A supplier of teaching kits to schools and clubs needs a two-wheel robot car that pupils build and then program. It should follow a tape line, look round for obstacles, and take orders from a 38 kHz infrared handset or over Wi-Fi. Pupils have screwdrivers and small pliers, and they don't solder. The car runs indoors on dry classroom floors, with short ramps between lesson stations, and it must leave room for modules added later.

The lessons fix some interfaces. The controller follows the Arduino Uno outline, 68.6 x 53.3 mm, with its holes and headers. Obstacles are seen by the common 5 V ultrasonic module: a 45 x 20 mm board with two 16 mm cans 26 mm apart. Schools already own protected 18650 cells, 65 to 70 mm long, and chargers for them, so the cells must come out by hand.

The maker is a small plastics shop. Its moulds have one cavity each, and it has no assembly line.

| Need | Target or limit |
|---|---|
| Volume | 4,000 kits a year |
| Turning on the spot, all parts included | within a 170 mm circle |
| Height, leads included | 160 mm |
| Mass with cells | 450 g |
| Added modules | 100 g |
| Speed on the level, full cells | 0.2 to 0.3 m/s |
| Ramp, up and down | 1 in 12 |
| Obstacle view | 80° to each side |
| Supply | two cells, 7.4 V nominal |
| Running time at 6 W | 2 hours |
| Line to follow | dark tape, 19 mm wide |
| Stop | one switch cuts every drive, even with a computer plugged in |
| Kit cost without cells | 25 euros |
| Tooling | 20,000 euros |

## Design

**What the floor and the ramp ask**

1. *Loads.* I expect 385 to 410 g with cells, so about 0.5 kg with modules. A 1 in 12 ramp is 4.8°. Climbing takes 0.5 × 9.81 × sin 4.8° = 0.41 N, or 0.0044 N·m a wheel on a 21.5 mm radius.

2. *Drives.* Each wheel has a 6 V micro gearmotor of 150:1, rated at 0.025 N·m and 100 rpm. On a 43 mm tyre that gives π × 0.043 × 100/60 = 0.225 m/s. The same motor at 100:1 would run 0.34 m/s, and at 200:1 0.17 m/s; both miss the band. The common right-angle toy gearmotor weighs about 30 g against 10 g. Two of them add 40 g and could use up the mass allowance.

**Fitting it into a 170 mm circle**

3. *Two decks.* The battery box (93 x 43 mm), controller and driver board (50 x 50 mm) cover about 10,200 mm². On a single deck they must lie side by side. Even one that fills the whole circle, 170 mm across, then keeps only scattered corners for the added modules. Two 130 mm decks hold everything and leave room at the rear of the upper one. The axle lies 10 mm ahead of their centre, so the rear rim sweeps a 75 mm radius.

4. *Deck gap.* From the lower deck up come 8 mm posts, a 1.6 mm board, 8.5 mm header sockets, 2.5 mm pin strips, the 1.6 mm expansion board and 9.8 mm of mated plug: 32 mm. Stock 40 mm pillars leave 8 mm for wires to turn; 35 mm ones would leave 3 mm.

5. *Motors below the lower deck.* Driver and controller stand in line with a 7.9 mm gap. The motor saddles are 25 mm across their ears, so above the deck they would push the boards apart. Hung below, they put the deck's underside at 26.5 mm.

6. *Battery on top.* Between the decks it would add over 20 mm of height. Below, the line sensor, motors and caster take the room. On top the cells come out by hand, but the centre of mass rises to an estimated 53 mm above the floor.

**Keeping it on its wheels**

7. *Caster behind.* The line sensor needs the front, so one 20 mm steel ball runs 61.5 mm behind the axle. The centre of mass must then lie behind the axle; I estimate 10 mm. The robot tips forward at atan(10/53) = 11°, against the ramp's 4.8°.

8. *Nose skid.* A hard reversal lifts the caster: that takes 0.41 × 9.81 × 10/53 = 0.8 N at the floor, and at a friction of 0.8 the tyres could push about 3 N. A second ball in front would make a stance that rocks and can unload a wheel where a ramp begins. Instead a nylon post and screw ride 4.1 mm over the floor and end the nod at about 8°. The trimmer would touch at 18°.

**Sheet, moulds and money**

9. *Decks and mask: 3 mm acrylic, laser-cut.* They need no mould. A moulded 130 mm plate would need the largest one in the kit, and the 20,000 euros for tooling already have seven moulds to pay for. Acrylic also insulates under the boards. In a hard start the caster can carry up to the whole weight, 5 N. At the lower deck's window 46 mm of width is left, not counting the tongues over the gearboxes: 5 × 61.5 / (46 × 3²/6) = 4.5 MPa, or 13 MPa with a threefold peak at the window's corners; acrylic breaks at about 70.

10. *Small single-cavity moulds.* Hub, battery tray and lid are ABS, caster cup and cap acetal, saddles PA6. Tall walls and ribs have draft. Where core and cavity shut on each other, the edges lean 3°. The tyre is natural rubber, compression moulded on a loose mandrel.

11. *Saddle.* It clamps the motor with two M2 screws, and keys between the gearbox plates hold it endways. Its floor springs shut over a 0.15 mm gap, after which the ears seat on the deck. Further tightening then doesn't bend the acrylic. The motor's gears are open, and a pupil's long hair could be wound in. The wheel slot alone would leave all 9 mm of the gearbox bare above, so a tongue of the deck, 16 mm wide, reaches over it into the hollow of the wheel, 2.7 mm clear of the tyre. The saddle runs on to the gearbox face; if it ended 1.5 mm sooner, a slit of up to 1.3 mm would stay open.

12. *Wheel.* The hub is pushed onto the D-shaft, where two crush ribs take up the play. The tread's centre is only 2.5 mm outside the gearbox face, so the plain output bush sees little bending.

**Looking 80° to each side**

13. *One module on a micro servo.* Three fixed modules, with beams about 30° wide, would leave gaps in the 160° view. The servo turns 90° each way. Taking 16 g at a 20 mm radius, the head has 6.4 × 10⁻⁶ kg·m²; reaching 500°/s in 0.05 s needs 0.001 N·m against 0.05 rated.

14. *Mask.* It carries the module and is bent hot into a foot under the servo horn, so no bracket is needed. At full turn the ears reach 27 mm behind the pan axis; the battery box begins at 33.8 mm.

**Power and the stop**

15. *Cells.* Between spring plate and pole there is 73.5 mm. The 12 mm conical springs (1.3 N/mm) press a 65 mm cell with 4.5 N and a 70 mm cell with 11 N. The lid slides 4 mm and is held by a barb until the grip is pressed.

16. *Boards.* The driver board carries an L298P bridge, a 5 V converter, a 2 A fuse and a reverse diode. With everything stalled, motors take 0.72 A, and servo and logic (0.98 A at 5 V, with the converter taken as 90% efficient) about 0.74 A from the cells: 1.5 A in all. A diode on the expansion board lets the drive rail feed the logic, but not the reverse. USB power therefore can't reach a motor or the servo.

17. *Leads.* Each lead that runs to a board ends in a plug. The ultrasonic ribbon arches over the head, which gives it slack for the turn.

**Made in the shop**
- Laser: two decks and the mask; the mask is then bent.
- Moulded: two saddles, two hubs, two tyres, caster cup and cap, tray, lid.
- Soldered: the motor leads, and the battery leads with contacts and switch. That is eight joints a kit; at an estimated half minute each they take 4,000 × 8 / 120 = 267 hours a year.

**Bought**
- Gearmotors, servo with horn, ultrasonic module, ball, contacts, switch, plugged cables, brass pillars and posts, nylon skid and spacers, screws and nuts.
- Five boards, ready soldered with their components and sockets. They come to 5 × 4,000 = 20,000 a year, too many for a plastics shop without an assembly line to solder. The kit cost has to carry their price.

**Built by the pupil**
1. Screw posts, skid and pillars to the lower deck.
2. Clamp the motors; fit caster and line board below.
3. Stretch tyres over hubs and push the wheels on.
4. Screw down driver and controller; plug in the expansion board and the leads of motors, line sensor and driver.
5. Fit servo, receiver and battery tray to the upper deck; slide in contacts and switch.
6. Stand this deck on edge beside the chassis, plug in its leads, lay it on the pillars and screw it down.
7. Build the head, centre the servo by hand, screw the head on and plug in the ribbon.
8. Put in the cells, close the lid and set the trimmer.

For service, four screws free the upper deck.

**Check against the brief**
- Volume: not shown yet. Ten moulded pieces a kit make 40,000 single-cavity shots a year; their cycle times and the laser time are to be worked out. The boards come ready soldered, which leaves the shop 267 hours a year of soldering leads.
- Turning circle: met, 150 mm; the head stays inside it at every angle.
- Height: met, about 140 mm at the ribbon.
- Mass: 385 to 410 g estimated; to be weighed.
- Added modules: met for load, 100 g on the rear of the upper deck. Even at the rim they move the centre of mass only to (0.41 × 10 + 0.1 × 75) / 0.51 = 23 mm behind the axle; the caster is at 61.5 mm. It has no holes for them, so they are taped on.
- Speed: met by calculation, 0.225 m/s; it falls as the cells empty.
- Ramp: torque and standing balance met; at the ramp's foot the skid keeps 4.1 − 33.3/12 = 1.3 mm of clearance; a hard reversal downhill is to be tested.
- View: met, 90° each side.
- Supply: met, two 65 to 70 mm cells in series.
- Running time: met by calculation for full 2.0 Ah cells, 7.4 × 2.0 / 6 = 2.5 h. The schools' own must still hold 1.63 Ah; the buyer is to be asked.
- Line: to be tested. The three sensors are 15 mm apart and 10 mm above the floor.
- Stop: met; the switch opens the battery lead, and the diode keeps USB power from the drives.
- Uno and ultrasonic interfaces, Wi-Fi on the controller, cells out by hand, no soldering by pupils: met.
- Infrared: a 38 kHz receiver is fitted, but it faces rearward behind the battery box, whose top is 15 mm above the lens; reception from the front, by reflection only, is to be tested. If it fails, a second receiver must face forward.
- Kit cost and tooling: not costed, so both limits are open. Laser-cut sheet, small moulds and stock pillars serve them; prices for the boards, other bought parts and seven moulds are needed before release.

**Weak spots that remain**
- The battery on top makes the robot nod.
- Acrylic is brittle, and some bridges are thin: 2.1 mm ahead of the front servo screw, 2.7 mm behind the rear one, 2.4 mm between each wheel slot and its rear pillar's hole, 1.4 mm between the mask's crystal slot and eyes. Tightening and drop trials must show whether they need widening.
- The covers over the motor gears aren't tight: gaps under 1 mm stay at the gearbox face, where dust and a single hair can still get in. The saddle must get a lip over that face, or the gearmotor a closed gearbox.
- Without encoders, straight running depends on matched motors.

design.py (build123d, millimetres) builds the pieces and their assembly, and ends with product, the parts list, where each made piece names the folder of its shop programs. Its other words: bodies: what moves as one, the first standing still; joins: how the copies of a body hold; joints: a tree, each at 0 in the pose drawn; holds_by: the pair that keeps a setting, or hand, or load; stops: copies that meet at the end of a range; couples: gears, screws, belts and cables; rolls: how it runs on the floor; cables: drawn only; order: each copy with the way it comes from, and how far; show: about six seconds of the product at work; along: threaded on before the wire is fixed; yearly: how many are made in a year; spec: the ratings, loads, sizes and flows of such a product; drives: what moves each axis; tools: tool points with their payload. Part 1 of 2:

FILE: design.py
"""Two-wheel round robot car. The axle lies along x and the robot looks toward -y; its left wheel is at +x."""

import math

from build123d import *


UP = (Align.CENTER, Align.CENTER, Align.MIN)
DOWN = (Align.CENTER, Align.CENTER, Align.MAX)
SIDES = (1, -1)
DRAFT, ROOT_R = 0.75, 0.45  # of moulded walls and ribs
SHUT_OFF = 3  # lean of the edges at which a mould's core shuts on its cavity
LEAD_IN = 0.3
M2_HOLE, M3_HOLE = 2.2, 3.2  # clearance holes

# Wheels
WHEEL_D, WHEEL_W, TRACK = 43, 19, 97
AXLE_Y, AXLE_Z = -10, WHEEL_D / 2
GROOVES, GROOVE_W, GROOVE_DEPTH, GROOVE_SWAY, CENTRE_RIB = 19, 2.6, 1.4, 1.4, 1
SHOULDER_R, CROWN_DROP, BEAD_D, BEAD_MOUTH_D = 2.6, 0.5, 28, 30.4
HUB_D, HUB_W, HUB_WALL = 36, 13.2, 1.6  # drum inside the tyre
HUB_BOSS_D, HUB_BOSS_L, HUB_RIBS, HUB_RIB_H = 6.2, 7, 6, 3
TYRE_STRETCH = 1
HUB_PLAY, CRUSH, CRUSH_RIB_D = 0.1, 0.1, 0.6  # two crush ribs wedge the shaft 0.2 tight against the bore's flat
SLIT_TURN = 166

# N20 gearmotor: 12 x 10 frame, 3 mm D-shaft; four spur stages of 3.5 to 1
MOTOR_W, MOTOR_H, MOTOR_L, GEARBOX_L, MOTOR_CAP = 12, 10, 15, 9, 1.2
SHAFT_D, SHAFT_FLAT, SHAFT_L = 3, 2.5, 10
MOTOR_X = 46  # gearbox face
GEAR_PLATE, MID_PLATE_Z, TAG_PITCH = 0.8, -6.2, 8
MOTOR_STAGE, LAY_SHAFT = 3.5, (2.55, 2)
MOTOR_PINION_R = math.hypot(*LAY_SHAFT) / (1 + MOTOR_STAGE)
MOTOR_GEAR_R = MOTOR_PINION_R * MOTOR_STAGE
SADDLE_X, SADDLE_PITCH = 32.5, 18
SADDLE_WALL, SADDLE_BACK, SADDLE_FRONT, EAR_W, EAR_H, NUT_SEAT = 1.6, 5, 13.5, 7, 4, 2  # its front ends at the gearbox face
# Only a pad in the middle of the saddle's floor touches the motor. The floor springs at about 300 N/mm, so 25 N on each
# screw closes the gap: the ears then seat on the deck, and further tightening doesn't bend it (6 MPa in the acrylic).
SADDLE_GAP, SADDLE_PAD, PAD_H = 0.15, (6, 1.2), 0.3
SADDLE_DEPTH, SADDLE_ROOM = MOTOR_H - SADDLE_GAP + PAD_H, MOTOR_W + 0.5

# Decks, pillars and posts
DECK_D, DECK_T = 130, 3
PILLAR_L, POST_L, HEX_AF = 40, 8, 4.7
PILLAR_THREAD, PILLAR_DRILL = 7, 9
LOW_UNDER = AXLE_Z + MOTOR_H / 2
LOW_TOP = LOW_UNDER + DECK_T
HIGH_UNDER = LOW_TOP + PILLAR_L
HIGH_TOP = HIGH_UNDER + DECK_T
NOTCH_X, NOTCH_L, LOBE_R = 37, 49, 4
GEAR_COVER_W, GEAR_COVER_R = 16, 1.5  # tongues of the lower deck that keep hair out of the gearboxes
PILLARS = [(s * x, y) for x, y in ((43, -40.5), (57.5, 18.5)) for s in SIDES]
SADDLE_SCREWS = [(s * SADDLE_X, AXLE_Y + k * SADDLE_PITCH / 2) for s in SIDES for k in SIDES]
HEAD_WINDOW = (0, -22, 21, 16)
MOTOR_WINDOW = (0, -7.5, 28, 11)
RECEIVER_WINDOW = (0, 49.6, 11.5, 7.5)  # under the receiver board, for its socket and plug

# Ball caster
BALL_D, BALL_PLAY, CASTER_Y, CASTER_PITCH = 20, 0.2, 51.5, 31
CASTER_FLANGE, CASTER_WALL, CASTER_LIP, DOME_PLAY = 2, 1.6, 4.5, 0.8
CASTER_TOP = LOW_UNDER - POST_L - BALL_D / 2
CASTER_POSTS = [(s * CASTER_PITCH / 2, CASTER_Y) for s in SIDES]

# Nose skid: the white nylon head behind the trimmer rides 4 mm over the floor. It ends the nod of a hard reversal at
# 8 degrees, well short of the 18 at which the robot would balance or the trimmer touch.
SKID_AT, SKID_POST_L, SKID_HOLE = (0, -40.5), 20, 6  # its post, which passes through the line board

# SG90 servo with a 21-tooth spline; its case keeps the square tab nuts from turning. Heights count from the underside of the tabs.
PAN_Y, SERVO_OFFSET = -53.3, 5.5
SERVO_L, SERVO_W, SERVO_BELOW, SERVO_ABOVE, SERVO_WALL = 23, 12.2, 15.5, 7.7, 0.9
TAB_L, TAB_T, TAB_PITCH, TOWER_D, TOWER_TOP = 32, 2.5, 28, 11.8, 11.8
SPLINE_D, SPLINE_ROOT, SPLINE_TEETH, SPLINE_TOP = 4.8, 4.4, 21, 15
SERVO_SHAFTS, SERVO_STAGES = 5.5, (47 / 9, 38 / 10, 32 / 8, 23 / 7)  # gears, motor, potentiometer and board inside
SERVO_PLAY = 0.2
LEAD_NOTCH = (4.4, 1.8)  # under the front tab: the three 1.2 mm wires pass here as the servo goes in
SERVO_SCREWS = [(0, PAN_Y + SERVO_OFFSET + s * TAB_PITCH / 2) for s in SIDES]
HORN_L, HORN_T, HORN_HUB_D, HORN_HUB_L, HORN_PITCH, HORN_WEB = 32, 1.5, 7, 3.2, 24, 1

# Sonar and its mask; mask heights count from the middle of the eyes.
# The eyes and bolts are those of the standard HC-SR04: board 45 x 20, cans 26 apart, holes 41 x 16.5.
EYE_Z, EYE_PITCH, CAN_D, CAN_L, MESH_D = 103.3, 26, 16, 12.4, 12.5
SONAR_BOLTS = (41, 16.5)
SONAR_L, SONAR_H = 45, 20  # board behind the mask
CRYSTAL_Y, HEADER_Y, HEADER_BACK = -6.7, 8.1, 4
MASK_Y, MASK_T, MASK_BEND_R = -66.2, 3, 3
NECK_W = 24
RELIEF_W = 1.2  # slits beside the neck give its bend room
FOOT_W, FOOT_BEHIND = 32, 7
FOOT_TOP = HIGH_TOP + SPLINE_TOP + 0.4
BEND_Y = FOOT_TOP + MASK_BEND_R - EYE_Z
CHIN_Y, BROW_Y = -16.2, 16.3
MASK_CORNERS = [(21.5, CHIN_Y, 10), (26.2, -6, 20), (26.7, 3.5, 22), (25.2, 9.4, 1.5), (28.1, 19.4, 2.8), (11, BROW_Y, 15)]
MASK_SCREWS = [(s * SONAR_BOLTS[0] / 2, k * SONAR_BOLTS[1] / 2) for s in SIDES for k in SIDES]

# Battery box for two 18650 cells; places count from the middle of its underside
BOX_L, BOX_W, BOX_H, BOX_Y, SEAM, BOX_R, LID_R = 93, 43, 21.5, 2, 13.5, 2.2, 2
END_WALL_R, END_GAP = 0.8, 0.15  # the tray's right end wall rises to the top, and the lid slides up to it
TAB_W, TAB_DROP, TAB_THICK, PEG_W, PEG_H = 7.6, 4, 1.1, 2.7, 1.5  # the window in the lid's left tab slides onto a square peg
GRIP_LINES = [(-38, 9), (-36, 6.7), (-34, 4.4), (-32, 2)]
LATCH_PLAY = 0.2
TONGUE_W, TONGUE_T, TONGUE_TOP = 6, 1.4, 19  # at the right, a tongue through the end wall holds the lid down
BARB_H, BARB_L = 0.6, 1.5  # its square barb keeps the lid from sliding until a thumb presses the grip with about 8 N
LID_SLIDE = 4
MOUTH_W, MOUTH_L, MOUTH_FLARE, TONGUE_ROOT_W = 40.5, 6, 10, 8.5  # inside the lid's open end
LEAD_Y, LEAD_W, LEAD_H = -13.6, 5.3, 3
SWITCH_Y, SWITCH_WINDOW, KNOB_W, SWITCH_TRAVEL = 9, (7.5, 4.2), 3.2, 3.5
BOX_WALL, BOX_END, BOX_FLOOR, RIB = 1.6, 2.1, 1.3, 1.2
CELL_D, CELL_L, CELL_Y = 18.4, 69, 9.9  # protected 18650 cells, taken out to be charged
BULKHEAD_X, BULKHEAD_T, BULKHEAD_H = 33.6, 1.3, 15.5
CONTACT_W, CONTACT_T, DOME_D, DOME_H = 14, 0.4, 7.5, 1.8  # stock slide-in contact plates for 18650 holders
CONTACT_BACKS = (-43.3, 32.8)  # on ribs of the end wall, and on the bulkhead
SLOT_W, LIP_T, LIP_OVER = 1, 0.9, 1.1  # guides for the plates' edges
LANCE_H, LANCE_L, LANCE_W = 0.9, 3, 0.9  # the plates' lances spring 0.2 into the guides' lips and dig in against a pull
TAG_L, TAG_W, TAG_HOLE = 4.5, 3, 1.3  # solder tags, which stand free over the bulkhead
# The conical springs are 12 long when free, give 1.3 N/mm and nest down to 1.4: a 65 mm cell gets 4.5 N,
# and a 70 mm cell gets 11 N and leaves 2 mm of travel.
SPRING_D, SPRING_TIP_D, SPRING_WIRE, SPRING_FREE = 11, 5, 0.7, 12
SWITCH_BODY, SWITCH_X = (6, 12, 6), 41.3
GRIP_SLOT = (1.35, 4.5)  # pinches the 1.6 mm leads and takes a pull off their solder joints
BOX_SCREWS = [(s * 22, BOX_Y) for s in SIDES]
CELL_Z = BOX_FLOOR + CELL_D / 2
SWITCH_Z = SEAM - SWITCH_WINDOW[1] / 2
LEDGE_Z = CELL_Z - CONTACT_W / 2
END_WALL_X = BOX_END - BOX_L / 2
SPRING_L = CONTACT_BACKS[1] - CONTACT_BACKS[0] - 2 * CONTACT_T - DOME_H - CELL_L

# Connectors: JST XH at 2.5 mm, pin headers at 2.54 mm. A place on a board is (ways, x, y, turn).
XH, XH_H, XH_MATED, XH_FLOOR, XH_FRONT, XH_BACK = 2.5, 7, 9.8, 2.2, 3.4, 2.35
INCH, PIN, LEAD_HOLE, STACK_SOCKET_H, JUMPER_L, ELBOW_OUT = 2.54, 0.64, 1, 8.5, 14, 4
BOARD_T = 1.6
BOARD_Z = LOW_TOP + POST_L

# Motor driver board
DRIVER_SIZE, DRIVER_R, DRIVER_Y = 50, 3, -35.7
DRIVER_HOLES = [(s * 18, y) for y in (-19, 19) for s in SIDES]  # it is screwed to the front posts and lies on the rear ones
DRIVER_SOCKETS = {"battery": (2, -8.85, -20.8, 0), "control": (6, 5.9, -20.8, 0),
                  "left motor": (2, 20.4, -11.2, 90), "right motor": (2, -20.4, -11.2, -90),
                  "left spare": (2, 20.4, -3.5, 90), "right spare": (2, -20.4, -3.5, -90)}

# Wi-Fi controller and expansion board, on the Arduino UNO R2 outline, holes and header rows
UNO_L, UNO_W, UNO_R, UNO_Y, SHIELD_FROM = 68.6, 53.3, 1.5, 50.5, 19
UNO_HOLES = [(13.97, 2.54), (15.24, 50.8), (66.04, 7.62), (66.04, 35.56)]
UNO_ROWS = {"power": (6, 39.37, 2.54, 0), "analog": (6, 57.15, 2.54, 0), "high": (8, 32.77, 50.8, 0), "low": (8, 54.61, 50.8, 0)}
SHIELD_SOCKETS = {"control": (6, 30, 41, 180), "line": (5, 50, 41, 180), "sonar": (4, 40, 29, 180), "receiver": (3, 34.3, 11, 180)}
SERVO_HEADER = (3, 57, 26, 90)
SHIELD_Z = BOARD_Z + BOARD_T + STACK_SOCKET_H + INCH

# Line sensor board, parts toward the floor
LINE_L, LINE_W, LINE_R, LINE_Y = 48, 32, 3, -35.2
LINE_HOLES = [(s * (LINE_L / 2 - LINE_R), LINE_R - LINE_W / 2) for s in SIDES]
LINE_EYES = [(x, 2) for x in (-15, 0, 15)]
EYE_LEADS, EYE_CLIP_PITCH, EYE_CLIP_HOLE, EYE_PEG = (5.5, INCH), 3.8, 2.5, (-4.65, -2.45)  # Vishay TCRT5000 footprint
TRIMMER_AT, TRIMMER_LEADS = (0, -11.8), [(-INCH, 0), (0, -INCH), (INCH, 0)]
LINE_SOCKET = (5, 0, 8.2, 180)
LINE_SKID = (SKID_AT[0], SKID_AT[1] - LINE_Y)

# Infrared receiver board
IR_L, IR_W, IR_R, IR_T, IR_Y, IR_SPACER = 18.4, 18.5, 1.5, 1.2, 51.3, 1.2
IR_HOLES = [(s * 5, 6.3) for s in SIDES]
IR_RECEIVER = (3, 0, 2.4, 0)
IR_SOCKET = (3, 0, -2.2, 0)  # it hangs under the board

DRIVER = Pos(0, DRIVER_Y, BOARD_Z)
UNO = Pos(UNO_L / 2, UNO_Y, BOARD_Z) * Rot(0, 0, 180)
SHIELD = Pos(0, 0, SHIELD_Z - BOARD_Z) * UNO
LINE = Pos(0, LINE_Y, LOW_UNDER - POST_L) * Rot(0, 180, 0)
RECEIVER = Pos(0, IR_Y, HIGH_TOP + IR_SPACER)
BOX = Pos(0, BOX_Y, HIGH_TOP)
SERVO = Pos(0, PAN_Y, HIGH_TOP)
SONAR = Pos(0, MASK_Y + MASK_T, EYE_Z) * Rot(90, 0, 0)
AXLES = [Pos(0, AXLE_Y, AXLE_Z) * Rot(0, 0, turn) * Plane.YZ.location for turn in (0, 180)]
MOTORS = [axle * Pos(0, 0, MOTOR_X) for axle in AXLES]
FLIP = Rot(180, 0, 0)


def spot(place, x=0, y=0, z=0):
    return (place * Pos(x, y, z)).position


def plan(place, points):
    return [(spot(place, *p).X, spot(place, *p).Y) for p in points]


def seat(board, place, thickness=BOARD_T):
    """Where a connector stands on a board's upper face."""
    return board * Pos(place[1], place[2], thickness) * Rot(0, 0, place[3])


def row(ways, pitch):
    return [((k - (ways - 1) / 2) * pitch, 0) for k in range(ways)]


def leads(place, pitch):
    """Where a connector's leads pass through its board."""
    return plan(seat(Location(), place), row(place[0], pitch))


STANDING_POSTS = plan(DRIVER, DRIVER_HOLES) + plan(UNO, UNO_HOLES)
BOARD_SCREWS = plan(DRIVER, DRIVER_HOLES[:2]) + plan(UNO, UNO_HOLES)
HANGING_POSTS = plan(LINE, LINE_HOLES) + CASTER_POSTS
RECEIVER_SCREWS = plan(RECEIVER, IR_HOLES)


# ---------------------------------------------------------------- chassis

def window(x, y, length, width):
    return Pos(x, y) * RectangleRounded(length, width, 1.5, mode=Mode.PRIVATE)


def make_lower_deck():
    with BuildPart() as deck:
        with BuildSketch() as outline:
            Circle(DECK_D / 2)
            with Locations([(s * (NOTCH_X + DECK_D / 4), AXLE_Y) for s in SIDES]):
                RectangleRounded(DECK_D / 2, NOTCH_L, 1.5, mode=Mode.SUBTRACT)
            fillet([v for v in outline.vertices() if abs(v.X) > NOTCH_X + 5], LOBE_R)
            with Locations((0, AXLE_Y)):  # its ends are the tongues over the gearboxes
                Rectangle(2 * MOTOR_X, GEAR_COVER_W)
            fillet([v for v in outline.vertices() if abs(v.Y - AXLE_Y) < GEAR_COVER_W], GEAR_COVER_R)
            add(window(*MOTOR_WINDOW), mode=Mode.SUBTRACT)
        extrude(amount=DECK_T)
        with Locations(PILLARS + STANDING_POSTS + HANGING_POSTS + [SKID_AT]):
            Hole(M3_HOLE / 2)
        with Locations(SADDLE_SCREWS):
            Hole(M2_HOLE / 2)
    return deck.part


def make_upper_deck():
    with BuildPart() as deck:
        with BuildSketch():
            Circle(DECK_D / 2)
            with Locations((0, PAN_Y + SERVO_OFFSET)):
                RectangleRounded(SERVO_W + 2 * SERVO_PLAY, SERVO_L + 2 * SERVO_PLAY, 0.5, mode=Mode.SUBTRACT)
                SlotCenterToCenter(TAB_PITCH, M2_HOLE, rotation=90, mode=Mode.SUBTRACT)  # the screw holes open into the cut-out
                with Locations((0, -SERVO_L / 2)):
                    RectangleRounded(LEAD_NOTCH[0], 2 * LEAD_NOTCH[1], 0.8, mode=Mode.SUBTRACT)
            add([window(*HEAD_WINDOW), window(*RECEIVER_WINDOW)], mode=Mode.SUBTRACT)
        extrude(amount=DECK_T)
        with Locations(PILLARS + BOX_SCREWS):
            Hole(M3_HOLE / 2)
        with Locations(RECEIVER_SCREWS):
            Hole(M2_HOLE / 2)
    return deck.part


def hexagon_bar(across_flats, length, edge):
    """A length of hexagon bar with its corners turned off at both ends."""
    flat, corner = across_flats / 2, across_flats / 2 + 2 * edge
    with BuildPart() as bar:
        with BuildSketch():
            RegularPolygon(flat, 6, major_radius=False)
        extrude(amount=length)
        with BuildSketch(Plane.XZ):
            Polygon((0, 0), (flat - 0.05, 0), (corner, 2 * edge), (corner, length - 2 * edge), (flat - 0.05, length), (0, length), align=None)
        revolve(axis=Axis.Z, mode=Mode.INTERSECT)
    return bar.part


def make_pillar():
    """A stock hexagon standoff, tapped M3 at both ends."""
    with BuildPart() as pillar:
        add(hexagon_bar(HEX_AF, PILLAR_L, 0.3))
        with BuildSketch(Plane.XZ):
            Polygon((0, 0), (1.7, 0), (1.5, 0.2), (1.5, PILLAR_THREAD), (1.25, PILLAR_THREAD), (1.25, PILLAR_DRILL), (0, PILLAR_DRILL + 0.75), align=None)
        bore = revolve(axis=Axis.Z, mode=Mode.SUBTRACT)
        mirror(bore, Plane.XY.offset(PILLAR_L / 2), mode=Mode.SUBTRACT)
    return pillar.part


def make_post(length):
    """A stock hexagon standoff, tapped M3 through."""
    with BuildPart() as post:
        add(hexagon_bar(HEX_AF, length, 0.3))
        with BuildSketch(Plane.XZ):
            Polygon((0, 0), (1.7, 0), (1.5, 0.2), (1.5, length - 0.2), (1.7, length), (0, length), align=None)
        revolve(axis=Axis.Z, mode=Mode.SUBTRACT)
    return post.part


def caster_flange():
    with BuildSketch() as flange:
        SlotCenterToCenter(CASTER_PITCH, 9)
        Circle(BALL_D / 2 + 3)
        fillet([v for v in flange.vertices() if 1 < abs(v.X) < BALL_D / 2 + 3 and abs(v.Y) > 1], 4)
        with GridLocations(CASTER_PITCH, 0, 2, 1):
            Circle(M3_HOLE / 2, mode=Mode.SUBTRACT)
    return flange.sketch


def cup_room(wall=0):
    """The room for the ball, or with a wall the cup's outside. The origin is the middle of the ball."""
    top, radius = CASTER_TOP - CASTER_FLANGE, BALL_D / 2 + BALL_PLAY + wall
    with BuildPart() as room:
        with BuildSketch(Plane.XZ):
            Polygon((0, -CASTER_LIP), (radius - 0.8, -CASTER_LIP), (radius, -0.8), (radius + 0.15, top), (0, top), align=None)
        revolve(axis=Axis.Z)
    return room.part


def make_caster_cup():
    """Its lip keeps the ball from dropping out."""
    with BuildPart() as cup:
        extrude(Pos(0, 0, CASTER_TOP - CASTER_FLANGE) * caster_flange(), -CASTER_FLANGE)
        add(cup_room(CASTER_WALL))
        add(cup_room(), mode=Mode.SUBTRACT)
    return cup.part


def make_caster_cap():
    """The ball runs in the ring under its dome; the spigot centres it in the cup."""
    under = CASTER_TOP - CASTER_FLANGE
    with BuildPart() as cap:
        extrude(Pos(0, 0, under) * caster_flange(), CASTER_FLANGE)
        Sphere(BALL_D / 2 + DOME_PLAY + CASTER_WALL)
        split(bisect_by=Plane.XY.offset(under))
        Sphere(BALL_D / 2 + DOME_PLAY, mode=Mode.SUBTRACT)
        with BuildSketch(Plane.XY.offset(under)):
            Circle(BALL_D / 2 + BALL_PLAY)
            Circle(BALL_D / 2 + BALL_PLAY - RIB, mode=Mode.SUBTRACT)
        extrude(amount=-1.2)
        chamfer(cap.edges().group_by(Axis.Z)[0].sort_by(SortBy.RADIUS)[-1], LEAD_IN)
        with BuildSketch(Plane.XY.offset(under + CASTER_FLANGE)):
            Circle(5.2)
            Circle(4, mode=Mode.SUBTRACT)
        extrude(amount=BALL_D / 2 + DOME_PLAY - CASTER_TOP - 0.4)
        Sphere(BALL_D / 2 + 0.02, mode=Mode.SUBTRACT)
    return cap.part


def make_ball():
    with BuildPart() as ball:
        Sphere(BALL_D / 2)
    return ball.part


# ---------------------------------------------------------------- wheels and their drives

def d_section(play=0):
    """The N20's D-shaft, or with play on its round side the bore for it."""
    with BuildSketch() as section:
        Circle((SHAFT_D + play) / 2)
        with Locations((SHAFT_FLAT - SHAFT_D / 2, 0)):
            Rectangle(SHAFT_D, SHAFT_D, align=(Align.MIN, Align.CENTER), mode=Mode.SUBTRACT)
    return section.sketch


def floor_edges(part, height):
    """Where walls and ribs meet the floor of a moulding."""
    return [edge for face in part.faces().filter_by(Plane.XY).filter_by_position(Axis.Z, height - 0.01, height + 0.01) for edge in face.edges()]


def make_hub():
    face, floor = HUB_W / 2, HUB_W / 2 - HUB_WALL
    with BuildPart() as hub:
        with BuildSketch(Plane.XY.offset(-face)):
            Circle(HUB_D / 2 + 0.1)
        extrude(amount=HUB_W, taper=DRAFT)
        fillet(hub.edges().sort_by(Axis.Z)[-1], 1.2)
        with BuildSketch(Plane.XY.offset(-face)):
            Circle(HUB_D / 2 + 0.1 - HUB_WALL)
        extrude(amount=HUB_W - HUB_WALL, taper=DRAFT, mode=Mode.SUBTRACT)
        with BuildSketch(Plane.XY.offset(floor)):
            Circle(HUB_BOSS_D / 2)
        extrude(amount=HUB_WALL - HUB_BOSS_L, taper=DRAFT)
        with BuildSketch(Plane.XY.offset(floor)):
            with PolarLocations(HUB_D / 4 + 0.5, HUB_RIBS, start_angle=30):
                Rectangle(HUB_D / 2 - 3, 1)
        extrude(amount=-HUB_RIB_H, taper=0.5)
        fillet(floor_edges(hub.part, floor), ROOT_R)
        with BuildSketch():
            add(d_section(HUB_PLAY))
            with PolarLocations((SHAFT_D + CRUSH_RIB_D) / 2 - CRUSH, 2, start_angle=120, angular_range=240):
                Circle(CRUSH_RIB_D / 2, mode=Mode.SUBTRACT)
        extrude(amount=HUB_W, both=True, mode=Mode.SUBTRACT)
        with Locations((0, 0, face - HUB_BOSS_L)):
            Cone(SHAFT_D / 2 + 0.3, SHAFT_D / 2 - 0.7, 1, align=UP, mode=Mode.SUBTRACT)
        with BuildSketch(Plane.XY.offset(face)):
            Polygon((0.5, -0.4), (8, -0.25), (8, 0.25), (0.5, 0.4), align=None)
        extrude(amount=-0.5, mode=Mode.SUBTRACT)
    return hub.part


def tyre_section(radius, half, shoulder):
    """A crowned section with round shoulders, solid to the axis."""
    with BuildSketch(Plane.XZ) as section:
        with BuildLine():
            ThreePointArc((radius - CROWN_DROP, -half), (radius, 0), (radius - CROWN_DROP, half))
            Polyline((radius - CROWN_DROP, half), (0, half), (0, -half), (radius - CROWN_DROP, -half))
        make_face()
        fillet(section.vertices().group_by(Axis.X)[-1], shoulder)
    return section.sketch


def make_tyre():
    half, bore = WHEEL_W / 2, (HUB_D - TYRE_STRETCH) / 2
    with BuildPart() as groove:
        with BuildSketch(Plane.YZ.offset(bore)):
            with BuildLine():
                for across in (-GROOVE_W / 2, GROOVE_W / 2):
                    for s in SIDES:
                        flank = Line((across + s * GROOVE_SWAY, s * (half + 1)), (across + s * GROOVE_SWAY, s * half / 2))
                        TangentArc(flank @ 1, (across, 0), tangent=(0, -s))
                for s in SIDES:
                    Line((s * GROOVE_SWAY - GROOVE_W / 2, s * (half + 1)), (s * GROOVE_SWAY + GROOVE_W / 2, s * (half + 1)))
            make_face()
        extrude(amount=6, dir=(1, 0, 0))
        revolve(tyre_section(WHEEL_D / 2 - GROOVE_DEPTH, half + 0.4, SHOULDER_R - 0.4), Axis.Z, mode=Mode.SUBTRACT)
        Cylinder(WHEEL_D / 2 - 0.3, CENTRE_RIB, mode=Mode.SUBTRACT)
    with BuildPart() as tyre:
        revolve(tyre_section(WHEEL_D / 2, half, SHOULDER_R), Axis.Z)
        with BuildSketch(Plane.XZ):
            lip = [(bore, HUB_W / 2), (BEAD_D / 2, HUB_W / 2), (BEAD_D / 2, HUB_W / 2 + 0.5), (BEAD_MOUTH_D / 2, half), (0, half)]
            Polygon(*lip, *[(r, -z) for r, z in reversed(lip)], align=None)
        revolve(axis=Axis.Z, mode=Mode.SUBTRACT)
        with PolarLocations(0, GROOVES):
            add(groove.part, mode=Mode.SUBTRACT)
    return tyre.part


def saddle_channel():
    with BuildPart() as channel:
        with BuildSketch():
            Rectangle(2 * SADDLE_FRONT + 4, SADDLE_ROOM)
        extrude(amount=-SADDLE_DEPTH, taper=DRAFT)
        fillet(channel.edges().filter_by(Axis.X).group_by(Axis.Z)[0], ROOT_R)
        with BuildSketch():
            Rectangle(2 * SADDLE_FRONT + 4, SADDLE_ROOM + 2 * LEAD_IN)
        extrude(amount=-2 * LEAD_IN, taper=45)
    return channel.part


def saddle_block():
    """The saddle's outside, without its ears. Its open ends lean more than its sides."""
    height = SADDLE_DEPTH + SADDLE_WALL
    with BuildPart() as block:
        with BuildSketch(Plane.XZ):
            with Locations(((SADDLE_FRONT - SADDLE_BACK) / 2, 0)):
                Trapezoid(SADDLE_BACK + SADDLE_FRONT, height, 90 - SHUT_OFF, rotation=180, align=(Align.CENTER, Align.MIN))
        extrude(amount=SADDLE_ROOM, both=True)
        with BuildSketch(Plane.YZ):
            Trapezoid(SADDLE_ROOM + 2 * SADDLE_WALL, height, 90 - DRAFT, rotation=180, align=(Align.CENTER, Align.MIN))
        extrude(amount=SADDLE_FRONT + 1, both=True, mode=Mode.INTERSECT)
    return block.part


def make_saddle():
    """Hangs under the lower deck; its keys stand between the gearbox plates. x runs along the axle from the screws."""
    gap = MOTOR_X - SADDLE_X - GEARBOX_L + GEAR_PLATE, MOTOR_X - SADDLE_X + MID_PLATE_Z
    with BuildPart() as saddle:
        add(saddle_block())
        fillet(saddle.edges().filter_by(Axis.X).group_by(Axis.Z)[0], 1.5)
        with BuildSketch():
            SlotCenterToCenter(SADDLE_PITCH, EAR_W, rotation=90)
        extrude(amount=-EAR_H, taper=DRAFT)
        add(saddle_channel(), mode=Mode.SUBTRACT)
        with BuildSketch(Plane.XY.offset(-SADDLE_DEPTH)):
            RectangleRounded(*SADDLE_PAD, 0.4)
        extrude(amount=PAD_H)
        with BuildSketch(Plane.XY.offset(-SADDLE_DEPTH)):
            with Locations([(sum(gap) / 2, s * SADDLE_ROOM / 2) for s in SIDES]):
                Rectangle(gap[1] - gap[0] - 0.25, 1.6)
        extrude(amount=SADDLE_DEPTH - 1, taper=0.5)
        with BuildSketch(Plane.XY.offset(-NUT_SEAT)):
            with GridLocations(0, SADDLE_PITCH, 1, 2):
                RegularPolygon(2.1, 6, major_radius=False)  # ISO 10511 M2
        extrude(amount=-MOTOR_H, taper=-0.5, mode=Mode.SUBTRACT)
        with GridLocations(0, SADDLE_PITCH, 1, 2):
            Hole(M2_HOLE / 2)
    return saddle.part


def rod(diameter, start, end, at=(0, 0)):
    """A round length along z."""
    return Pos(*at, start) * Cylinder(diameter / 2, end - start, align=UP, mode=Mode.PRIVATE)


def can_section(less=0):
    with BuildSketch() as section:
        Circle(MOTOR_W / 2 - less)
        Rectangle(MOTOR_W, MOTOR_H - 2 * less, mode=Mode.INTERSECT)
    return section.sketch


def make_motor_can():
    """Steel can with its two magnets and front bush. The gearbox face is at z = 0."""
    length = MOTOR_L - MOTOR_CAP
    with BuildPart() as can:
        extrude(Pos(0, 0, -GEARBOX_L) * can_section(), -length)
        extrude(Pos(0, 0, -GEARBOX_L - 1) * can_section(0.5), -length, mode=Mode.SUBTRACT)
        with BuildSketch(Plane.XY.offset(-GEARBOX_L - 2)):
            add(can_section(0.5))
            Rectangle(MOTOR_W, 6.4, mode=Mode.INTERSECT)
            Circle(4.1, mode=Mode.SUBTRACT)
        extrude(amount=-8.5)
        Hole(0.52)
        with BuildSketch([Plane.XZ.offset(s * MOTOR_H / 2) for s in SIDES]):
            with Locations([(s * 1.8, -GEARBOX_L - 6) for s in SIDES]):
                SlotOverall(5, 0.8, rotation=90)
        extrude(amount=0.2, both=True, mode=Mode.SUBTRACT)
    return can.part


def make_motor_cap():
    """End cap with rear bush, two brushes and two solder tags."""
    back = -GEARBOX_L - MOTOR_L
    with BuildPart() as cap:
        extrude(Pos(0, 0, back) * can_section(), MOTOR_CAP)
        add(rod(5, back - 1.2, back))
        add(rod(1.04, back - 0.6, back + MOTOR_CAP), mode=Mode.SUBTRACT)
        with Locations([(s * TAG_PITCH / 2, 0, back) for s in SIDES]):
            Box(0.3, 1.5, 2, align=DOWN)
        with Locations([(s * 1.3, 0, back + MOTOR_CAP) for s in SIDES]):
            Box(0.15, 3, 1.8, align=UP)
    return cap.part


def make_motor_rotor():
    """Shaft, three-pole armature, commutator and pinion."""
    back = -GEARBOX_L - MOTOR_L
    with BuildPart() as rotor:
        with BuildSketch(Plane.XY.offset(-GEARBOX_L - 2.5)):
            Circle(3.85)
            with PolarLocations(3.5, 3):
                Rectangle(3, 1, mode=Mode.SUBTRACT)
        extrude(amount=-7.5)
        add([rod(1, back - 0.5, -GEARBOX_L + 0.2), rod(2.4, back + MOTOR_CAP + 0.1, -GEARBOX_L - 1.1),
             rod(2 * MOTOR_PINION_R, -GEARBOX_L + 0.2, MID_PLATE_Z - 0.3)])
    return rotor.part


def make_gearbox_frame():
    """Three brass plates on two posts, with the lay shafts and the output bush."""
    lay = [(s * LAY_SHAFT[0], s * LAY_SHAFT[1]) for s in SIDES]
    with BuildPart() as frame:
        with BuildSketch([Plane.XY.offset(z) for z in (-GEARBOX_L, MID_PLATE_Z, -GEAR_PLATE)]):
            RectangleRounded(MOTOR_W, MOTOR_H, 0.8)
        extrude(amount=GEAR_PLATE)
        add([rod(2.2, -GEARBOX_L, 0, (s * 4.1, -s * 3.4)) for s in SIDES] + [rod(4, 0, 0.7)])
        add([rod(SHAFT_D + 0.04, -GEAR_PLATE, 0.7), rod(2, -GEARBOX_L, MID_PLATE_Z), rod(1.8, MID_PLATE_Z, MID_PLATE_Z + GEAR_PLATE, lay[0])], mode=Mode.SUBTRACT)
        add([rod(0.7, -GEARBOX_L, 0, at) for at in lay] + [rod(0.7, MID_PLATE_Z, -2.4)])
    return frame.part


def cluster(bore, wheel, pinion):
    """A wheel and its pinion, each (pitch radius, from, to), without their teeth"""
    with BuildPart() as gear:
        add([rod(2 * radius, start, end) for radius, start, end in (wheel, pinion)])
        Hole(bore / 2)
    return gear.part


def make_motor_first_gear():
    return cluster(0.74, (MOTOR_GEAR_R, -8.15, -7), (MOTOR_PINION_R, -7, -4.3))


def make_motor_second_gear():
    return cluster(0.74, (MOTOR_GEAR_R, -5.35, -4.4), (MOTOR_PINION_R, -4.4, -2.4))


def make_motor_third_gear():
    return cluster(0.74, (MOTOR_GEAR_R, -4.1, -2.9), (MOTOR_PINION_R, -2.9, -0.85))


def make_motor_shaft():
    with BuildPart() as shaft:
        extrude(d_section(), SHAFT_L)
        chamfer(shaft.edges().group_by(Axis.Z)[-1], 0.25)
        add([rod(SHAFT_D, -GEAR_PLATE - 0.05, 1.95), rod(2 * MOTOR_GEAR_R, -2.35, -GEAR_PLATE - 0.05)])
    return shaft.part


# ---------------------------------------------------------------- head

def spline_section():
    radii = (SPLINE_D / 2, SPLINE_ROOT / 2) * SPLINE_TEETH
    with BuildSketch() as section:
        Polygon(*[Vector(r, 0).rotate(Axis.Z, k * 180 / SPLINE_TEETH) for k, r in enumerate(radii)], align=None)
    return section.sketch


def make_servo_case():
    """The output axis is z; the gear pin and the motor stand behind it."""
    with BuildPart() as case:
        with BuildSketch(Plane.XY.offset(-SERVO_BELOW)):
            with Locations((0, SERVO_OFFSET)):
                RectangleRounded(SERVO_W, SERVO_L, 0.8)
        extrude(amount=SERVO_BELOW + SERVO_ABOVE)
        chamfer(case.edges().group_by(Axis.Z)[0] + case.edges().group_by(Axis.Z)[-1], 0.3)
        with BuildSketch():
            with Locations((0, SERVO_OFFSET)):
                RectangleRounded(SERVO_W, TAB_L, 0.8)
                with GridLocations(0, TAB_PITCH, 1, 2):
                    Circle(M2_HOLE / 2, mode=Mode.SUBTRACT)
                with GridLocations(0, TAB_L, 1, 2):
                    Rectangle(1.2, TAB_L - TAB_PITCH, mode=Mode.SUBTRACT)
        extrude(amount=TAB_T)
        add([rod(TOWER_D - 0.8, SERVO_ABOVE - 1, TOWER_TOP), rod(5.6, SERVO_ABOVE - 1, TOWER_TOP, (0, SERVO_SHAFTS))])
        with BuildSketch(Plane.XY.offset(SERVO_WALL - SERVO_BELOW), Plane.XY.offset(2.5)) as room:
            with Locations((0, SERVO_OFFSET)):
                Rectangle(SERVO_W - 2 * SERVO_WALL, SERVO_L - 2 * SERVO_WALL)
        lower, upper = room.sketch.faces().sort_by(Axis.Z)
        extrude(lower, SERVO_BELOW - SERVO_WALL + 1.5, mode=Mode.SUBTRACT)
        extrude(upper, SERVO_ABOVE - SERVO_WALL - 2.5, mode=Mode.SUBTRACT)
        add([rod(9.2, 6, TOWER_TOP - SERVO_WALL), rod(3.8, 6, TOWER_TOP - SERVO_WALL, (0, SERVO_SHAFTS)), rod(SPLINE_D + 0.1, 6, TOWER_TOP),
             rod(1.4, 1, 3), rod(2.2, 1, 3, (0, 2 * SERVO_SHAFTS))], mode=Mode.SUBTRACT)
        add(rod(1, 2, TOWER_TOP - 0.5, (0, SERVO_SHAFTS)))
        with Locations((0, SERVO_OFFSET - SERVO_L / 2, 3.2 - SERVO_BELOW)):  # way out for the lead
            Box(4.2, 3, 1.5, mode=Mode.SUBTRACT)
        with BuildSketch([Plane.XY.offset(z) for z in (4.2 - SERVO_BELOW, -1)]):  # seams of the three shells
            with Locations((0, SERVO_OFFSET)):
                Rectangle(SERVO_W + 1, SERVO_L + 1)
                RectangleRounded(SERVO_W - 0.3, SERVO_L - 0.3, 0.7, mode=Mode.SUBTRACT)
        extrude(amount=0.2, mode=Mode.SUBTRACT)
    return case.part


def make_servo_motor():
    with BuildPart() as motor:
        with BuildSketch(Plane.XY.offset(1.5)):
            Circle(4.9)
            Rectangle(8, 10, mode=Mode.INTERSECT)
        extrude(amount=-12)
        add([rod(6.6, -9.5, 0.5), rod(1.04, -10, 1.5)], mode=Mode.SUBTRACT)
    return motor.part


def servo_radii(stage):
    """Pitch radii of that stage's wheel and of the pinion that drives it."""
    pinion = SERVO_SHAFTS / (1 + SERVO_STAGES[stage])
    return SERVO_SHAFTS - pinion, pinion


def make_servo_rotor():
    with BuildPart() as rotor:
        add([rod(1, -9.9, 1.6), rod(6.2, -9.45, 0.45), rod(2 * servo_radii(0)[1], 1.6, 3.7)])
    return rotor.part


def make_servo_pot():
    with BuildPart() as pot:
        with Locations((0, 0, 1.5)):
            Box(9.6, 9.6, 5, align=DOWN)
        add(rod(1.3, 1.5, 9))
        with Locations([(x, 4, -3.5) for x in (-2.5, 0, 2.5)]):
            Box(0.8, 0.3, 7, align=DOWN)
    return pot.part


def make_servo_board():
    with BuildPart() as board:
        with Locations((0, SERVO_OFFSET, -10.5)):
            Box(SERVO_W - 2 * SERVO_WALL, SERVO_L - 2 * SERVO_WALL, 0.8, align=DOWN)
        with Locations((0, 4, -11.3), (0, 11, -11.3)):
            Box(4, 5, 1.4, align=DOWN)
    return board.part


def make_servo_first_gear():
    return cluster(1.04, (servo_radii(0)[0], 2.55, 3.6), (servo_radii(1)[1], 3.6, 5.1))


def make_servo_second_gear():
    return cluster(1.34, (servo_radii(1)[0], 3.8, 4.9), (servo_radii(2)[1], 4.9, 7.15))


def make_servo_third_gear():
    return cluster(1.04, (servo_radii(2)[0], 5.15, 6.5), (servo_radii(3)[1], 6.5, TOWER_TOP - SERVO_WALL - 0.05))


def make_servo_output():
    with BuildPart() as output:
        add([rod(2 * servo_radii(3)[0], 7.2, TOWER_TOP - SERVO_WALL - 0.05), rod(SPLINE_D, 8, TOWER_TOP + 0.2)])
        extrude(Pos(0, 0, TOWER_TOP) * spline_section(), SPLINE_TOP - TOWER_TOP)
        add([rod(1.34, 7, 9.1), rod(2, SPLINE_TOP - 5, SPLINE_TOP)], mode=Mode.SUBTRACT)
    return output.part


def make_horn():
    """The underside of its arms is at z = 0."""
    socket = HIGH_TOP + SPLINE_TOP - FOOT_TOP
    with BuildPart() as horn:
        with BuildSketch():
            Polygon((-HORN_L / 2 + 2, -2), (0, -3), (HORN_L / 2 - 2, -2), (HORN_L / 2 - 2, 2), (0, 3), (-HORN_L / 2 + 2, 2), align=None)
            with GridLocations(HORN_L - 4, 0, 2, 1):
                Circle(2)
            with GridLocations(HORN_PITCH, 0, 2, 1):
                Circle(0.85, mode=Mode.SUBTRACT)
            with Locations([(s * x, 0) for s in SIDES for x in (5.5, 7.5, 9.5, 14.3)]):
                Circle(0.5, mode=Mode.SUBTRACT)
        extrude(amount=HORN_T)
        add(rod(HORN_HUB_D, -HORN_HUB_L, HORN_T))
        extrude(Pos(0, 0, socket) * spline_section(), -MASK_T, mode=Mode.SUBTRACT)
        add([rod(M2_HOLE, socket, HORN_T), rod(4.6, socket + HORN_WEB, HORN_T)], mode=Mode.SUBTRACT)
    return horn.part


def mask_face():
    """The upright part of the mask, down to where the bend begins."""
    relief = NECK_W / 2 + RELIEF_W
    half = [(NECK_W / 2, BEND_Y, 0), (NECK_W / 2, BEND_Y + RELIEF_W, RELIEF_W / 2 - 0.1), (relief, BEND_Y + RELIEF_W, RELIEF_W / 2 - 0.1), (relief, CHIN_Y, 1), *MASK_CORNERS]
    corners = half + [(-x, y, r) for x, y, r in reversed(half)]
    with BuildSketch() as face:
        with BuildLine():
            FilletPolyline(*[c[:2] for c in corners], radius=[c[2] for c in corners[1:-1]])
            Line(corners[-1][:2], corners[0][:2])
        make_face()
        with GridLocations(EYE_PITCH, 0, 2, 1):
            Circle(CAN_D / 2 + 0.2, mode=Mode.SUBTRACT)
        with Locations(MASK_SCREWS):
            Circle(M2_HOLE / 2, mode=Mode.SUBTRACT)
        with Locations((0, HEADER_Y)):
            RectangleRounded(10.5, 3, 0.3, mode=Mode.SUBTRACT)
        with Locations((0, CRYSTAL_Y)):
            SlotOverall(11, 4.7, mode=Mode.SUBTRACT)
    return face.sketch


def mask_foot():
    """The foot, from the end of the bend along -y; it is bolted under the horn"""
    axis = PAN_Y - MASK_Y - MASK_T - MASK_BEND_R
    with BuildSketch() as foot:
        Rectangle(NECK_W, axis, align=(Align.CENTER, Align.MAX))
        with Locations((0, -1.5)):
            RectangleRounded(FOOT_W, axis + FOOT_BEHIND - 1.5, 3, align=(Align.CENTER, Align.MAX))
        with Locations((0, -axis)):
            Circle(HORN_HUB_D / 2 + 0.2, mode=Mode.SUBTRACT)
            with GridLocations(HORN_PITCH, 0, 2, 1):
                Circle(M2_HOLE / 2, mode=Mode.SUBTRACT)
    return foot.sketch


def make_mask():
    """Cut flat and bent hot. Its face lies on z = 0 and its foot rises along +z."""
    bend_z = MASK_T + MASK_BEND_R
    with BuildPart() as mask:
        extrude(mask_face(), MASK_T, dir=(0, 0, 1))
        with BuildSketch(Plane.YZ):
            with Locations((BEND_Y, bend_z)):
                Circle(bend_z)
                Circle(MASK_BEND_R, mode=Mode.SUBTRACT)
                Rectangle(bend_z, bend_z, align=Align.MAX, mode=Mode.INTERSECT)
        extrude(amount=NECK_W / 2, both=True)
        extrude(Pos(0, BEND_Y - bend_z, bend_z) * Rot(-90, 0, 0) * mask_foot(), MASK_T, dir=(0, 1, 0))
    return mask.part


def make_sonar_board():
    """Its front face is at z = 0, with three chips behind"""
    with BuildPart() as board:
        with BuildSketch():
            RectangleRounded(SONAR_L, SONAR_H, 0.5)
            with Locations(MASK_SCREWS):
                Circle(0.9, mode=Mode.SUBTRACT)
            with Locations([(x, HEADER_Y) for x, _ in row(4, INCH)]):
                Circle(LEAD_HOLE / 2, mode=Mode.SUBTRACT)
        extrude(amount=-BOARD_T)
        with Locations([(x, -1.5, -BOARD_T) for x in (-13, 0, 13)]):
            Box(4, 8.7, 1.5, align=DOWN)
    return board.part


def make_transducer():
    with BuildPart() as can:
        Cylinder(CAN_D / 2, CAN_L, align=UP)
        fillet(can.edges().sort_by(Axis.Z)[-1], 0.6)
        add(rod(MESH_D, CAN_L - 6, CAN_L), mode=Mode.SUBTRACT)
        with Locations((0, 0, CAN_L - 6)):  # the cone on its piezo disc
            Cone(1.5, 3.6, 3, align=UP)
        with Locations((0, 0, CAN_L - 4.5)):
            Cone(0.3, 3.3, 1.5, align=UP, mode=Mode.SUBTRACT)
    return can.part


def make_mesh():
    with BuildPart() as mesh:
        with BuildSketch():
            Circle(MESH_D / 2)
            with Locations([p for p in GridLocations(0.9, 0.9, 15, 15).local_locations if p.position.length < MESH_D / 2 - 0.6]):
                Rectangle(0.6, 0.6, mode=Mode.SUBTRACT)
        extrude(amount=0.2)
    return mesh.part


def make_crystal():
    with BuildPart() as crystal:
        with BuildSketch():
            SlotOverall(10.2, 3.9)
        extrude(amount=3.4)
        fillet(crystal.edges().group_by(Axis.Z)[-1], 0.4)
    return crystal.part


# ---------------------------------------------------------------- battery box

def box_shell(height, edge, longer=0):
    """A cup with its rim on z = 0 that rises along +z, or sinks if the height is negative. Its outside may be longer toward -x."""
    way = math.copysign(1, height)
    with BuildPart() as shell:
        with BuildSketch():
            with Locations((-longer / 2, 0)):
                RectangleRounded(BOX_L + longer, BOX_W, BOX_R)
        extrude(amount=height, taper=DRAFT)
        fillet(shell.edges().group_by(Axis.Z)[-1 if way > 0 else 0], edge)
        add(box_room(height - way * BOX_FLOOR), mode=Mode.SUBTRACT)
    return shell.part


def box_room(depth):
    with BuildPart() as room:
        with BuildSketch():
            RectangleRounded(BOX_L - 2 * BOX_END, BOX_W - 2 * BOX_WALL, 1)
        extrude(amount=depth, taper=DRAFT)
    return room.part


def tray_rib(x, y, length, width, top):
    """A rib that rises from the tray's floor; length and width are those at its top."""
    with BuildPart() as rib:
        with BuildSketch(Plane.XY.offset(top)):
            with Locations((x, y)):
                Rectangle(length, width)
        extrude(amount=BOX_FLOOR - 0.3 - top, taper=-0.5)
    return rib.part


def tray_notches():
    """The openings for the switch and the leads in the left end wall."""
    with BuildPart() as notches:
        for y, width, depth in ((SWITCH_Y, *SWITCH_WINDOW), (LEAD_Y, LEAD_W, LEAD_H)):
            with BuildSketch(Plane.XY.offset(SEAM)):
                with Locations(((BOX_L - BOX_END) / 2, y)):
                    Rectangle(BOX_END + 2, width)
            extrude(amount=-depth, taper=SHUT_OFF)
    return notches.part


def tongue_window():
    """The way for the lid's tongue through the end wall, with room below for its barb to pass."""
    top, bottom = TONGUE_TOP + LATCH_PLAY / 2, TONGUE_TOP - TONGUE_T - BARB_H - LATCH_PLAY
    with BuildPart() as way:
        with BuildSketch(Plane.YZ.offset(END_WALL_X + 0.2)):
            with Locations((0, (top + bottom) / 2)):
                RectangleRounded(TONGUE_W + 2 * LATCH_PLAY, top - bottom, 0.3)
        extrude(amount=-BOX_END - 1, taper=-0.5)
    return way.part


def end_wall():
    """What the tray's right end wall has above the seam, which is z = 0."""
    height = BOX_H - SEAM
    lean = height * math.tan(math.radians(DRAFT))
    with BuildPart() as wall:
        with BuildSketch():
            RectangleRounded(BOX_L, BOX_W, BOX_R)
        extrude(amount=height, taper=DRAFT)
        with BuildSketch(Plane.XZ) as side:
            Polygon((-BOX_L / 2 - 0.02, -1), (END_WALL_X + lean / height, -1), (END_WALL_X - lean, height), (lean - BOX_L / 2, height), align=None)
            fillet(side.vertices().group_by(Axis.Y)[-1].sort_by(Axis.X)[0], END_WALL_R)
        extrude(amount=BOX_W, both=True, mode=Mode.INTERSECT)
        with BuildSketch(Plane.YZ) as end:
            Trapezoid(BOX_W, height, 90 - DRAFT, align=(Align.CENTER, Align.MIN))
            fillet(end.vertices().group_by(Axis.Y)[-1], LID_R)
        extrude(amount=-BOX_L, mode=Mode.INTERSECT)
    return wall.part


def plate_guide(back, s, edge, k):
    """An L-shaped rib with a ledge, for one edge of a contact plate. The plate faces s along x; k points away from it along y."""
    behind = 1.3 if s > 0 else 0.6
    reach, width = behind + SLOT_W + LIP_T, LIP_OVER + RIB
    with BuildPart() as guide:
        add(tray_rib(back + s * (reach / 2 - behind), edge + k * (width / 2 - LIP_OVER), reach, width, BULKHEAD_H - 0.5))
        with BuildSketch(Plane.XY.offset(LEDGE_Z)):
            with Locations((back + s * (SLOT_W - 2), edge + k * (0.1 - 2))):
                Rectangle(4, 4)
        extrude(amount=BULKHEAD_H, taper=-0.5, mode=Mode.SUBTRACT)
    return guide.part

def make_tray():
    recess = BOX_L / 2 - TAB_THICK - LATCH_PLAY / 4
    inside = BOX_W / 2 - BOX_WALL
    spread = BULKHEAD_H * math.tan(math.radians(0.5))
    with BuildPart() as tray:
        add(Pos(0, 0, SEAM) * box_shell(-SEAM, 1.5))
        with BuildSketch(Plane.XZ) as bulkhead:  # it backs two contact plates, and its ends centre the lid
            with Locations((BULKHEAD_X, 0)):
                Polygon((-BULKHEAD_T / 2 - spread, 1), (BULKHEAD_T / 2 + spread, 1), (BULKHEAD_T / 2, BULKHEAD_H), (-BULKHEAD_T / 2, BULKHEAD_H), align=None)
            fillet(bulkhead.vertices().group_by(Axis.Y)[-1], ROOT_R)
        extrude(amount=inside + 0.5, both=True)
        with Locations([(0, s * (inside + 0.85), SEAM) for s in SIDES]):
            Box(BOX_L, 2, 3, align=UP, mode=Mode.SUBTRACT)
        add(Pos(0, 0, SEAM) * end_wall())
        for s in SIDES:
            add(plate_guide(CONTACT_BACKS[0], 1, s * (CELL_Y + CONTACT_W / 2), s))
            add([tray_rib(CONTACT_BACKS[0] - 0.85, s * CELL_Y + k * DOME_D / 2, 1.5, RIB, BULKHEAD_H - 0.5) for k in SIDES])
            add([plate_guide(CONTACT_BACKS[1], -1, s * CELL_Y + k * CONTACT_W / 2, k) for k in SIDES])
            add([tray_rib(x, s * (inside - 0.1), RIB, 1, SEAM - 1) for x in (-24, 16)])
        add(tray_rib(0, 0, 32, 1, CELL_Z + 1))  # keeps the cells apart
        add(tray_rib(SWITCH_X, 0, RIB, 2 * inside + 1, SEAM - 0.2))  # cross wall for the switch and the leads' grip
        with BuildSketch(Plane.XY.offset(SWITCH_Z - SWITCH_BODY[2] / 2)):
            with Locations((SWITCH_X, SWITCH_Y)):
                Rectangle(3, SWITCH_BODY[1] + 0.25)
        extrude(amount=SWITCH_BODY[2], taper=-0.5, mode=Mode.SUBTRACT)
        add([tray_rib(SWITCH_X - SWITCH_BODY[0] / 2 - 1, SWITCH_Y + s * 5.2, 1.5, 1.5, SEAM - 1) for s in SIDES])
        with BuildSketch(Plane.XY.offset(SEAM - GRIP_SLOT[1])):
            with Locations((SWITCH_X, LEAD_Y)):
                Rectangle(3, GRIP_SLOT[0])
        extrude(amount=GRIP_SLOT[1], taper=-0.5, mode=Mode.SUBTRACT)
        fillet(floor_edges(tray.part, BOX_FLOOR), ROOT_R)
        add(tray_notches(), mode=Mode.SUBTRACT)
        add(tongue_window(), mode=Mode.SUBTRACT)
        with BuildSketch(Plane.YZ.offset(recess)):
            with Locations((0, SEAM)):
                RectangleRounded(TAB_W + 2 * LATCH_PLAY, 2 * (TAB_DROP + LATCH_PLAY), 1)
        extrude(amount=2, mode=Mode.SUBTRACT)
        with BuildSketch(Plane.YZ.offset(recess)):
            with Locations((0, SEAM - PEG_H / 2)):
                Rectangle(PEG_W - 2 * LATCH_PLAY, PEG_H - LATCH_PLAY)
        peg = extrude(amount=TAB_THICK)
        chamfer(peg.edges().group_by(Axis.X)[-1], LATCH_PLAY)
        with Locations([(x, y - BOX_Y) for x, y in BOX_SCREWS]):
            Hole(M3_HOLE / 2)
    return tray.part


def lid_mouth():
    """The lid's side walls flare inside toward its open end, where their inner edges lean"""
    with BuildPart() as mouth:
        with BuildSketch():
            with Locations((END_WALL_X + END_GAP, 0)):
                Trapezoid(MOUTH_W + 2 * MOUTH_L * math.tan(math.radians(MOUTH_FLARE)), 2 * MOUTH_L, 90 - MOUTH_FLARE, rotation=-90)
        extrude(amount=BOX_H - SEAM - BOX_FLOOR, taper=SHUT_OFF)
    return mouth.part


def lid_shell():
    """The lid with its tab and ribs, before its right end is cut open."""
    height, end, top = BOX_H - SEAM, END_WALL_X + END_GAP, TONGUE_TOP - SEAM
    under = height - BOX_FLOOR
    with BuildPart() as lid:
        add(box_shell(height, LID_R, longer=2 * MOUTH_L))
        add(lid_mouth(), mode=Mode.SUBTRACT)
        with BuildSketch(Plane.YZ.offset(BOX_L / 2)) as tab:
            Trapezoid(TAB_W, TAB_DROP, 89, rotation=180, align=(Align.CENTER, Align.MIN))
            fillet(tab.vertices().group_by(Axis.Y)[0], 0.8)
            Rectangle(PEG_W, PEG_H, align=(Align.CENTER, Align.MAX), mode=Mode.SUBTRACT)
        extrude(amount=TAB_THICK, dir=(-1, 0, 0))
        with BuildSketch(Plane.XZ):  # draft on its inner face
            root = BOX_L / 2 - TAB_THICK
            Polygon((root, 0), (root, -TAB_DROP), (root + TAB_DROP / 100, -TAB_DROP), align=None)
        extrude(amount=TAB_W, both=True, mode=Mode.SUBTRACT)
        with BuildSketch(Plane.XY.offset(SWITCH_Z + SWITCH_BODY[2] / 2 + 0.3 - SEAM)):  # holds the switch down
            with Locations((SWITCH_X, SWITCH_Y)):
                Rectangle(1.1, 8)
        extrude(amount=height - 2, taper=-0.5)
        with BuildSketch(Plane.XY.offset(LEDGE_Z + CONTACT_W + 0.3 - SEAM)):  # hold the contact plates down
            with Locations([(x + k * 0.8, s * (CELL_Y + CONTACT_W / 2 - 0.7)) for x, k in zip(CONTACT_BACKS, SIDES) for s in SIDES]):
                Rectangle(2.4, 1.1)
        extrude(amount=3, taper=-0.5)
        with BuildSketch(Plane.XY.offset(under)):  # the tongue's root
            with Locations((end + RIB, 0)):
                Rectangle(MOUTH_L + 2 * RIB, TONGUE_ROOT_W, align=(Align.MAX, Align.CENTER))
        extrude(amount=top - TONGUE_T - under, taper=SHUT_OFF)
        fillet(floor_edges(lid.part, under), ROOT_R)
    return lid.part


def make_lid():
    """Its rim lies on z = 0. The tab hangs from its left end; its right end is open and carries the tongue."""
    height, end, top = BOX_H - SEAM, END_WALL_X + END_GAP, TONGUE_TOP - SEAM
    barb = -BOX_L / 2 - LATCH_PLAY
    with BuildPart() as lid:
        add(lid_shell())
        split(bisect_by=Plane((end, 0, 0), z_dir=Vector(1, 0, 0).rotate(Axis.Y, DRAFT)))
        with BuildSketch(Plane.XZ):
            Polygon((end + 0.5, top), (barb, top), (barb, top + BARB_H), (barb - 0.3, top + BARB_H), (barb - BARB_L, top - 0.1),
                    (barb - BARB_L, top - TONGUE_T), (end + 0.5, top - TONGUE_T), align=None)
        extrude(amount=TONGUE_W / 2, both=True)
        with BuildSketch(Plane.XY.offset(height)):  # thumb grip
            for x, length in GRIP_LINES:
                with Locations((x, 0)):
                    SlotOverall(length, 0.7, rotation=90)
        extrude(amount=-0.25, mode=Mode.SUBTRACT)
    return lid.part


def contact_plate(width, dome=None, tag=False):
    """A slide-in plate with a lance at each edge, its back on z = 0 and its top toward +y. dome: the x of a plus pole."""
    with BuildPart() as plate:
        with BuildSketch() as outline:
            Rectangle(width, CONTACT_W)
            chamfer(outline.vertices().group_by(Axis.Y)[0], 0.3)
        extrude(amount=CONTACT_T)
        with BuildSketch([Plane.YZ.offset(s * (width - LANCE_W) / 2) for s in SIDES]):
            Polygon((0, CONTACT_T), (LANCE_L, CONTACT_T), (LANCE_L, CONTACT_T + LANCE_H), align=None)
        extrude(amount=LANCE_W / 2, both=True)
        if dome is not None:
            with Locations((dome, 0, CONTACT_T)):
                Cone(DOME_D / 2, DOME_D / 4, DOME_H, align=UP)
            with Locations((dome, 0, 0)):
                Cone(DOME_D / 2 - 0.2, DOME_D / 4 - 0.2, DOME_H, align=UP, mode=Mode.SUBTRACT)
        if tag:
            with BuildSketch(Plane.XZ.offset(-CONTACT_W / 2)):
                Rectangle(TAG_W, TAG_L, align=(Align.CENTER, Align.MAX))
                with Locations((0, TAG_HOLE - TAG_L)):
                    Circle(TAG_HOLE / 2, mode=Mode.SUBTRACT)
            extrude(amount=CONTACT_T)
    return plate.part


def make_plus_contact():
    return contact_plate(CONTACT_W, dome=0, tag=True)


def make_minus_contact():
    return contact_plate(CONTACT_W, tag=True)


def make_bridge_contact():
    """Joins the cells in series; the notch in its top clears the lid's tongue."""
    with BuildPart() as bridge:
        add(contact_plate(2 * CELL_Y + CONTACT_W, dome=-CELL_Y))
        with BuildSketch():
            with Locations((0, CONTACT_W / 2)):
                RectangleRounded(TONGUE_W + 3, 4, 1)
        extrude(amount=CONTACT_T, mode=Mode.SUBTRACT)
    return bridge.part


def make_spring():
    with BuildPart() as spring:
        Cone(SPRING_D / 2, SPRING_TIP_D / 2, SPRING_L, align=UP)
        Cone(SPRING_D / 2 - SPRING_WIRE, SPRING_TIP_D / 2 - SPRING_WIRE, SPRING_L, align=UP, mode=Mode.SUBTRACT)
    return spring.part


def make_cell():
    with BuildPart() as cell:
        Cylinder(CELL_D / 2, CELL_L - 1.2, align=UP)
        chamfer(cell.edges().filter_by(GeomType.CIRCLE), 0.4)
        Cylinder(3.3, CELL_L, align=UP)
    return cell.part


def make_switch_body():
    depth, length, height = SWITCH_BODY
    with BuildPart() as body:
        Box(depth, length, height)
        with Locations((0.8, 0)):
            Box(2.1, KNOB_W + 2.1 + SWITCH_TRAVEL, KNOB_W + 1.1, mode=Mode.SUBTRACT)
        with Locations((depth / 2, 0)):
            Box(3, KNOB_W + 0.1 + SWITCH_TRAVEL, KNOB_W + 0.1, mode=Mode.SUBTRACT)
        with Locations([(-depth / 2 - 1, y) for y in (-3, 0, 3)]):
            Box(2, 0.5, 1.2)
    return body.part


def make_switch_knob():
    with BuildPart() as knob:
        with Locations((0.8, 0)):
            Box(2, KNOB_W + 2, KNOB_W + 1)
            Box(5.6, KNOB_W, KNOB_W, align=(Align.MIN, Align.CENTER, Align.CENTER))
    return knob.part


# ---------------------------------------------------------------- circuit boards and their connectors

def bare_board(outline, thickness, screw_holes, screw_hole, lead_holes):
    with BuildPart() as board:
        extrude(outline, thickness, dir=(0, 0, 1))
        if screw_holes:
            with Locations(screw_holes):
                Hole(screw_hole / 2)
        with Locations(lead_holes):
            Hole(LEAD_HOLE / 2)
    return board.part


def all_leads(places, pitch):
    return [p for place in places for p in leads(place, pitch)]


def make_driver_board():
    return bare_board(RectangleRounded(DRIVER_SIZE, DRIVER_SIZE, DRIVER_R), BOARD_T, DRIVER_HOLES, M3_HOLE, all_leads(DRIVER_SOCKETS.values(), XH))


def make_controller_board():
    return bare_board(RectangleRounded(UNO_L, UNO_W, UNO_R, align=Align.MIN), BOARD_T, UNO_HOLES, M3_HOLE, all_leads(UNO_ROWS.values(), INCH))


def make_expansion_board():
    outline = Pos(SHIELD_FROM, 0) * RectangleRounded(UNO_L - SHIELD_FROM, UNO_W, UNO_R, align=Align.MIN)
    return bare_board(outline, BOARD_T, [], 0, all_leads([*UNO_ROWS.values(), SERVO_HEADER], INCH) + all_leads(SHIELD_SOCKETS.values(), XH))
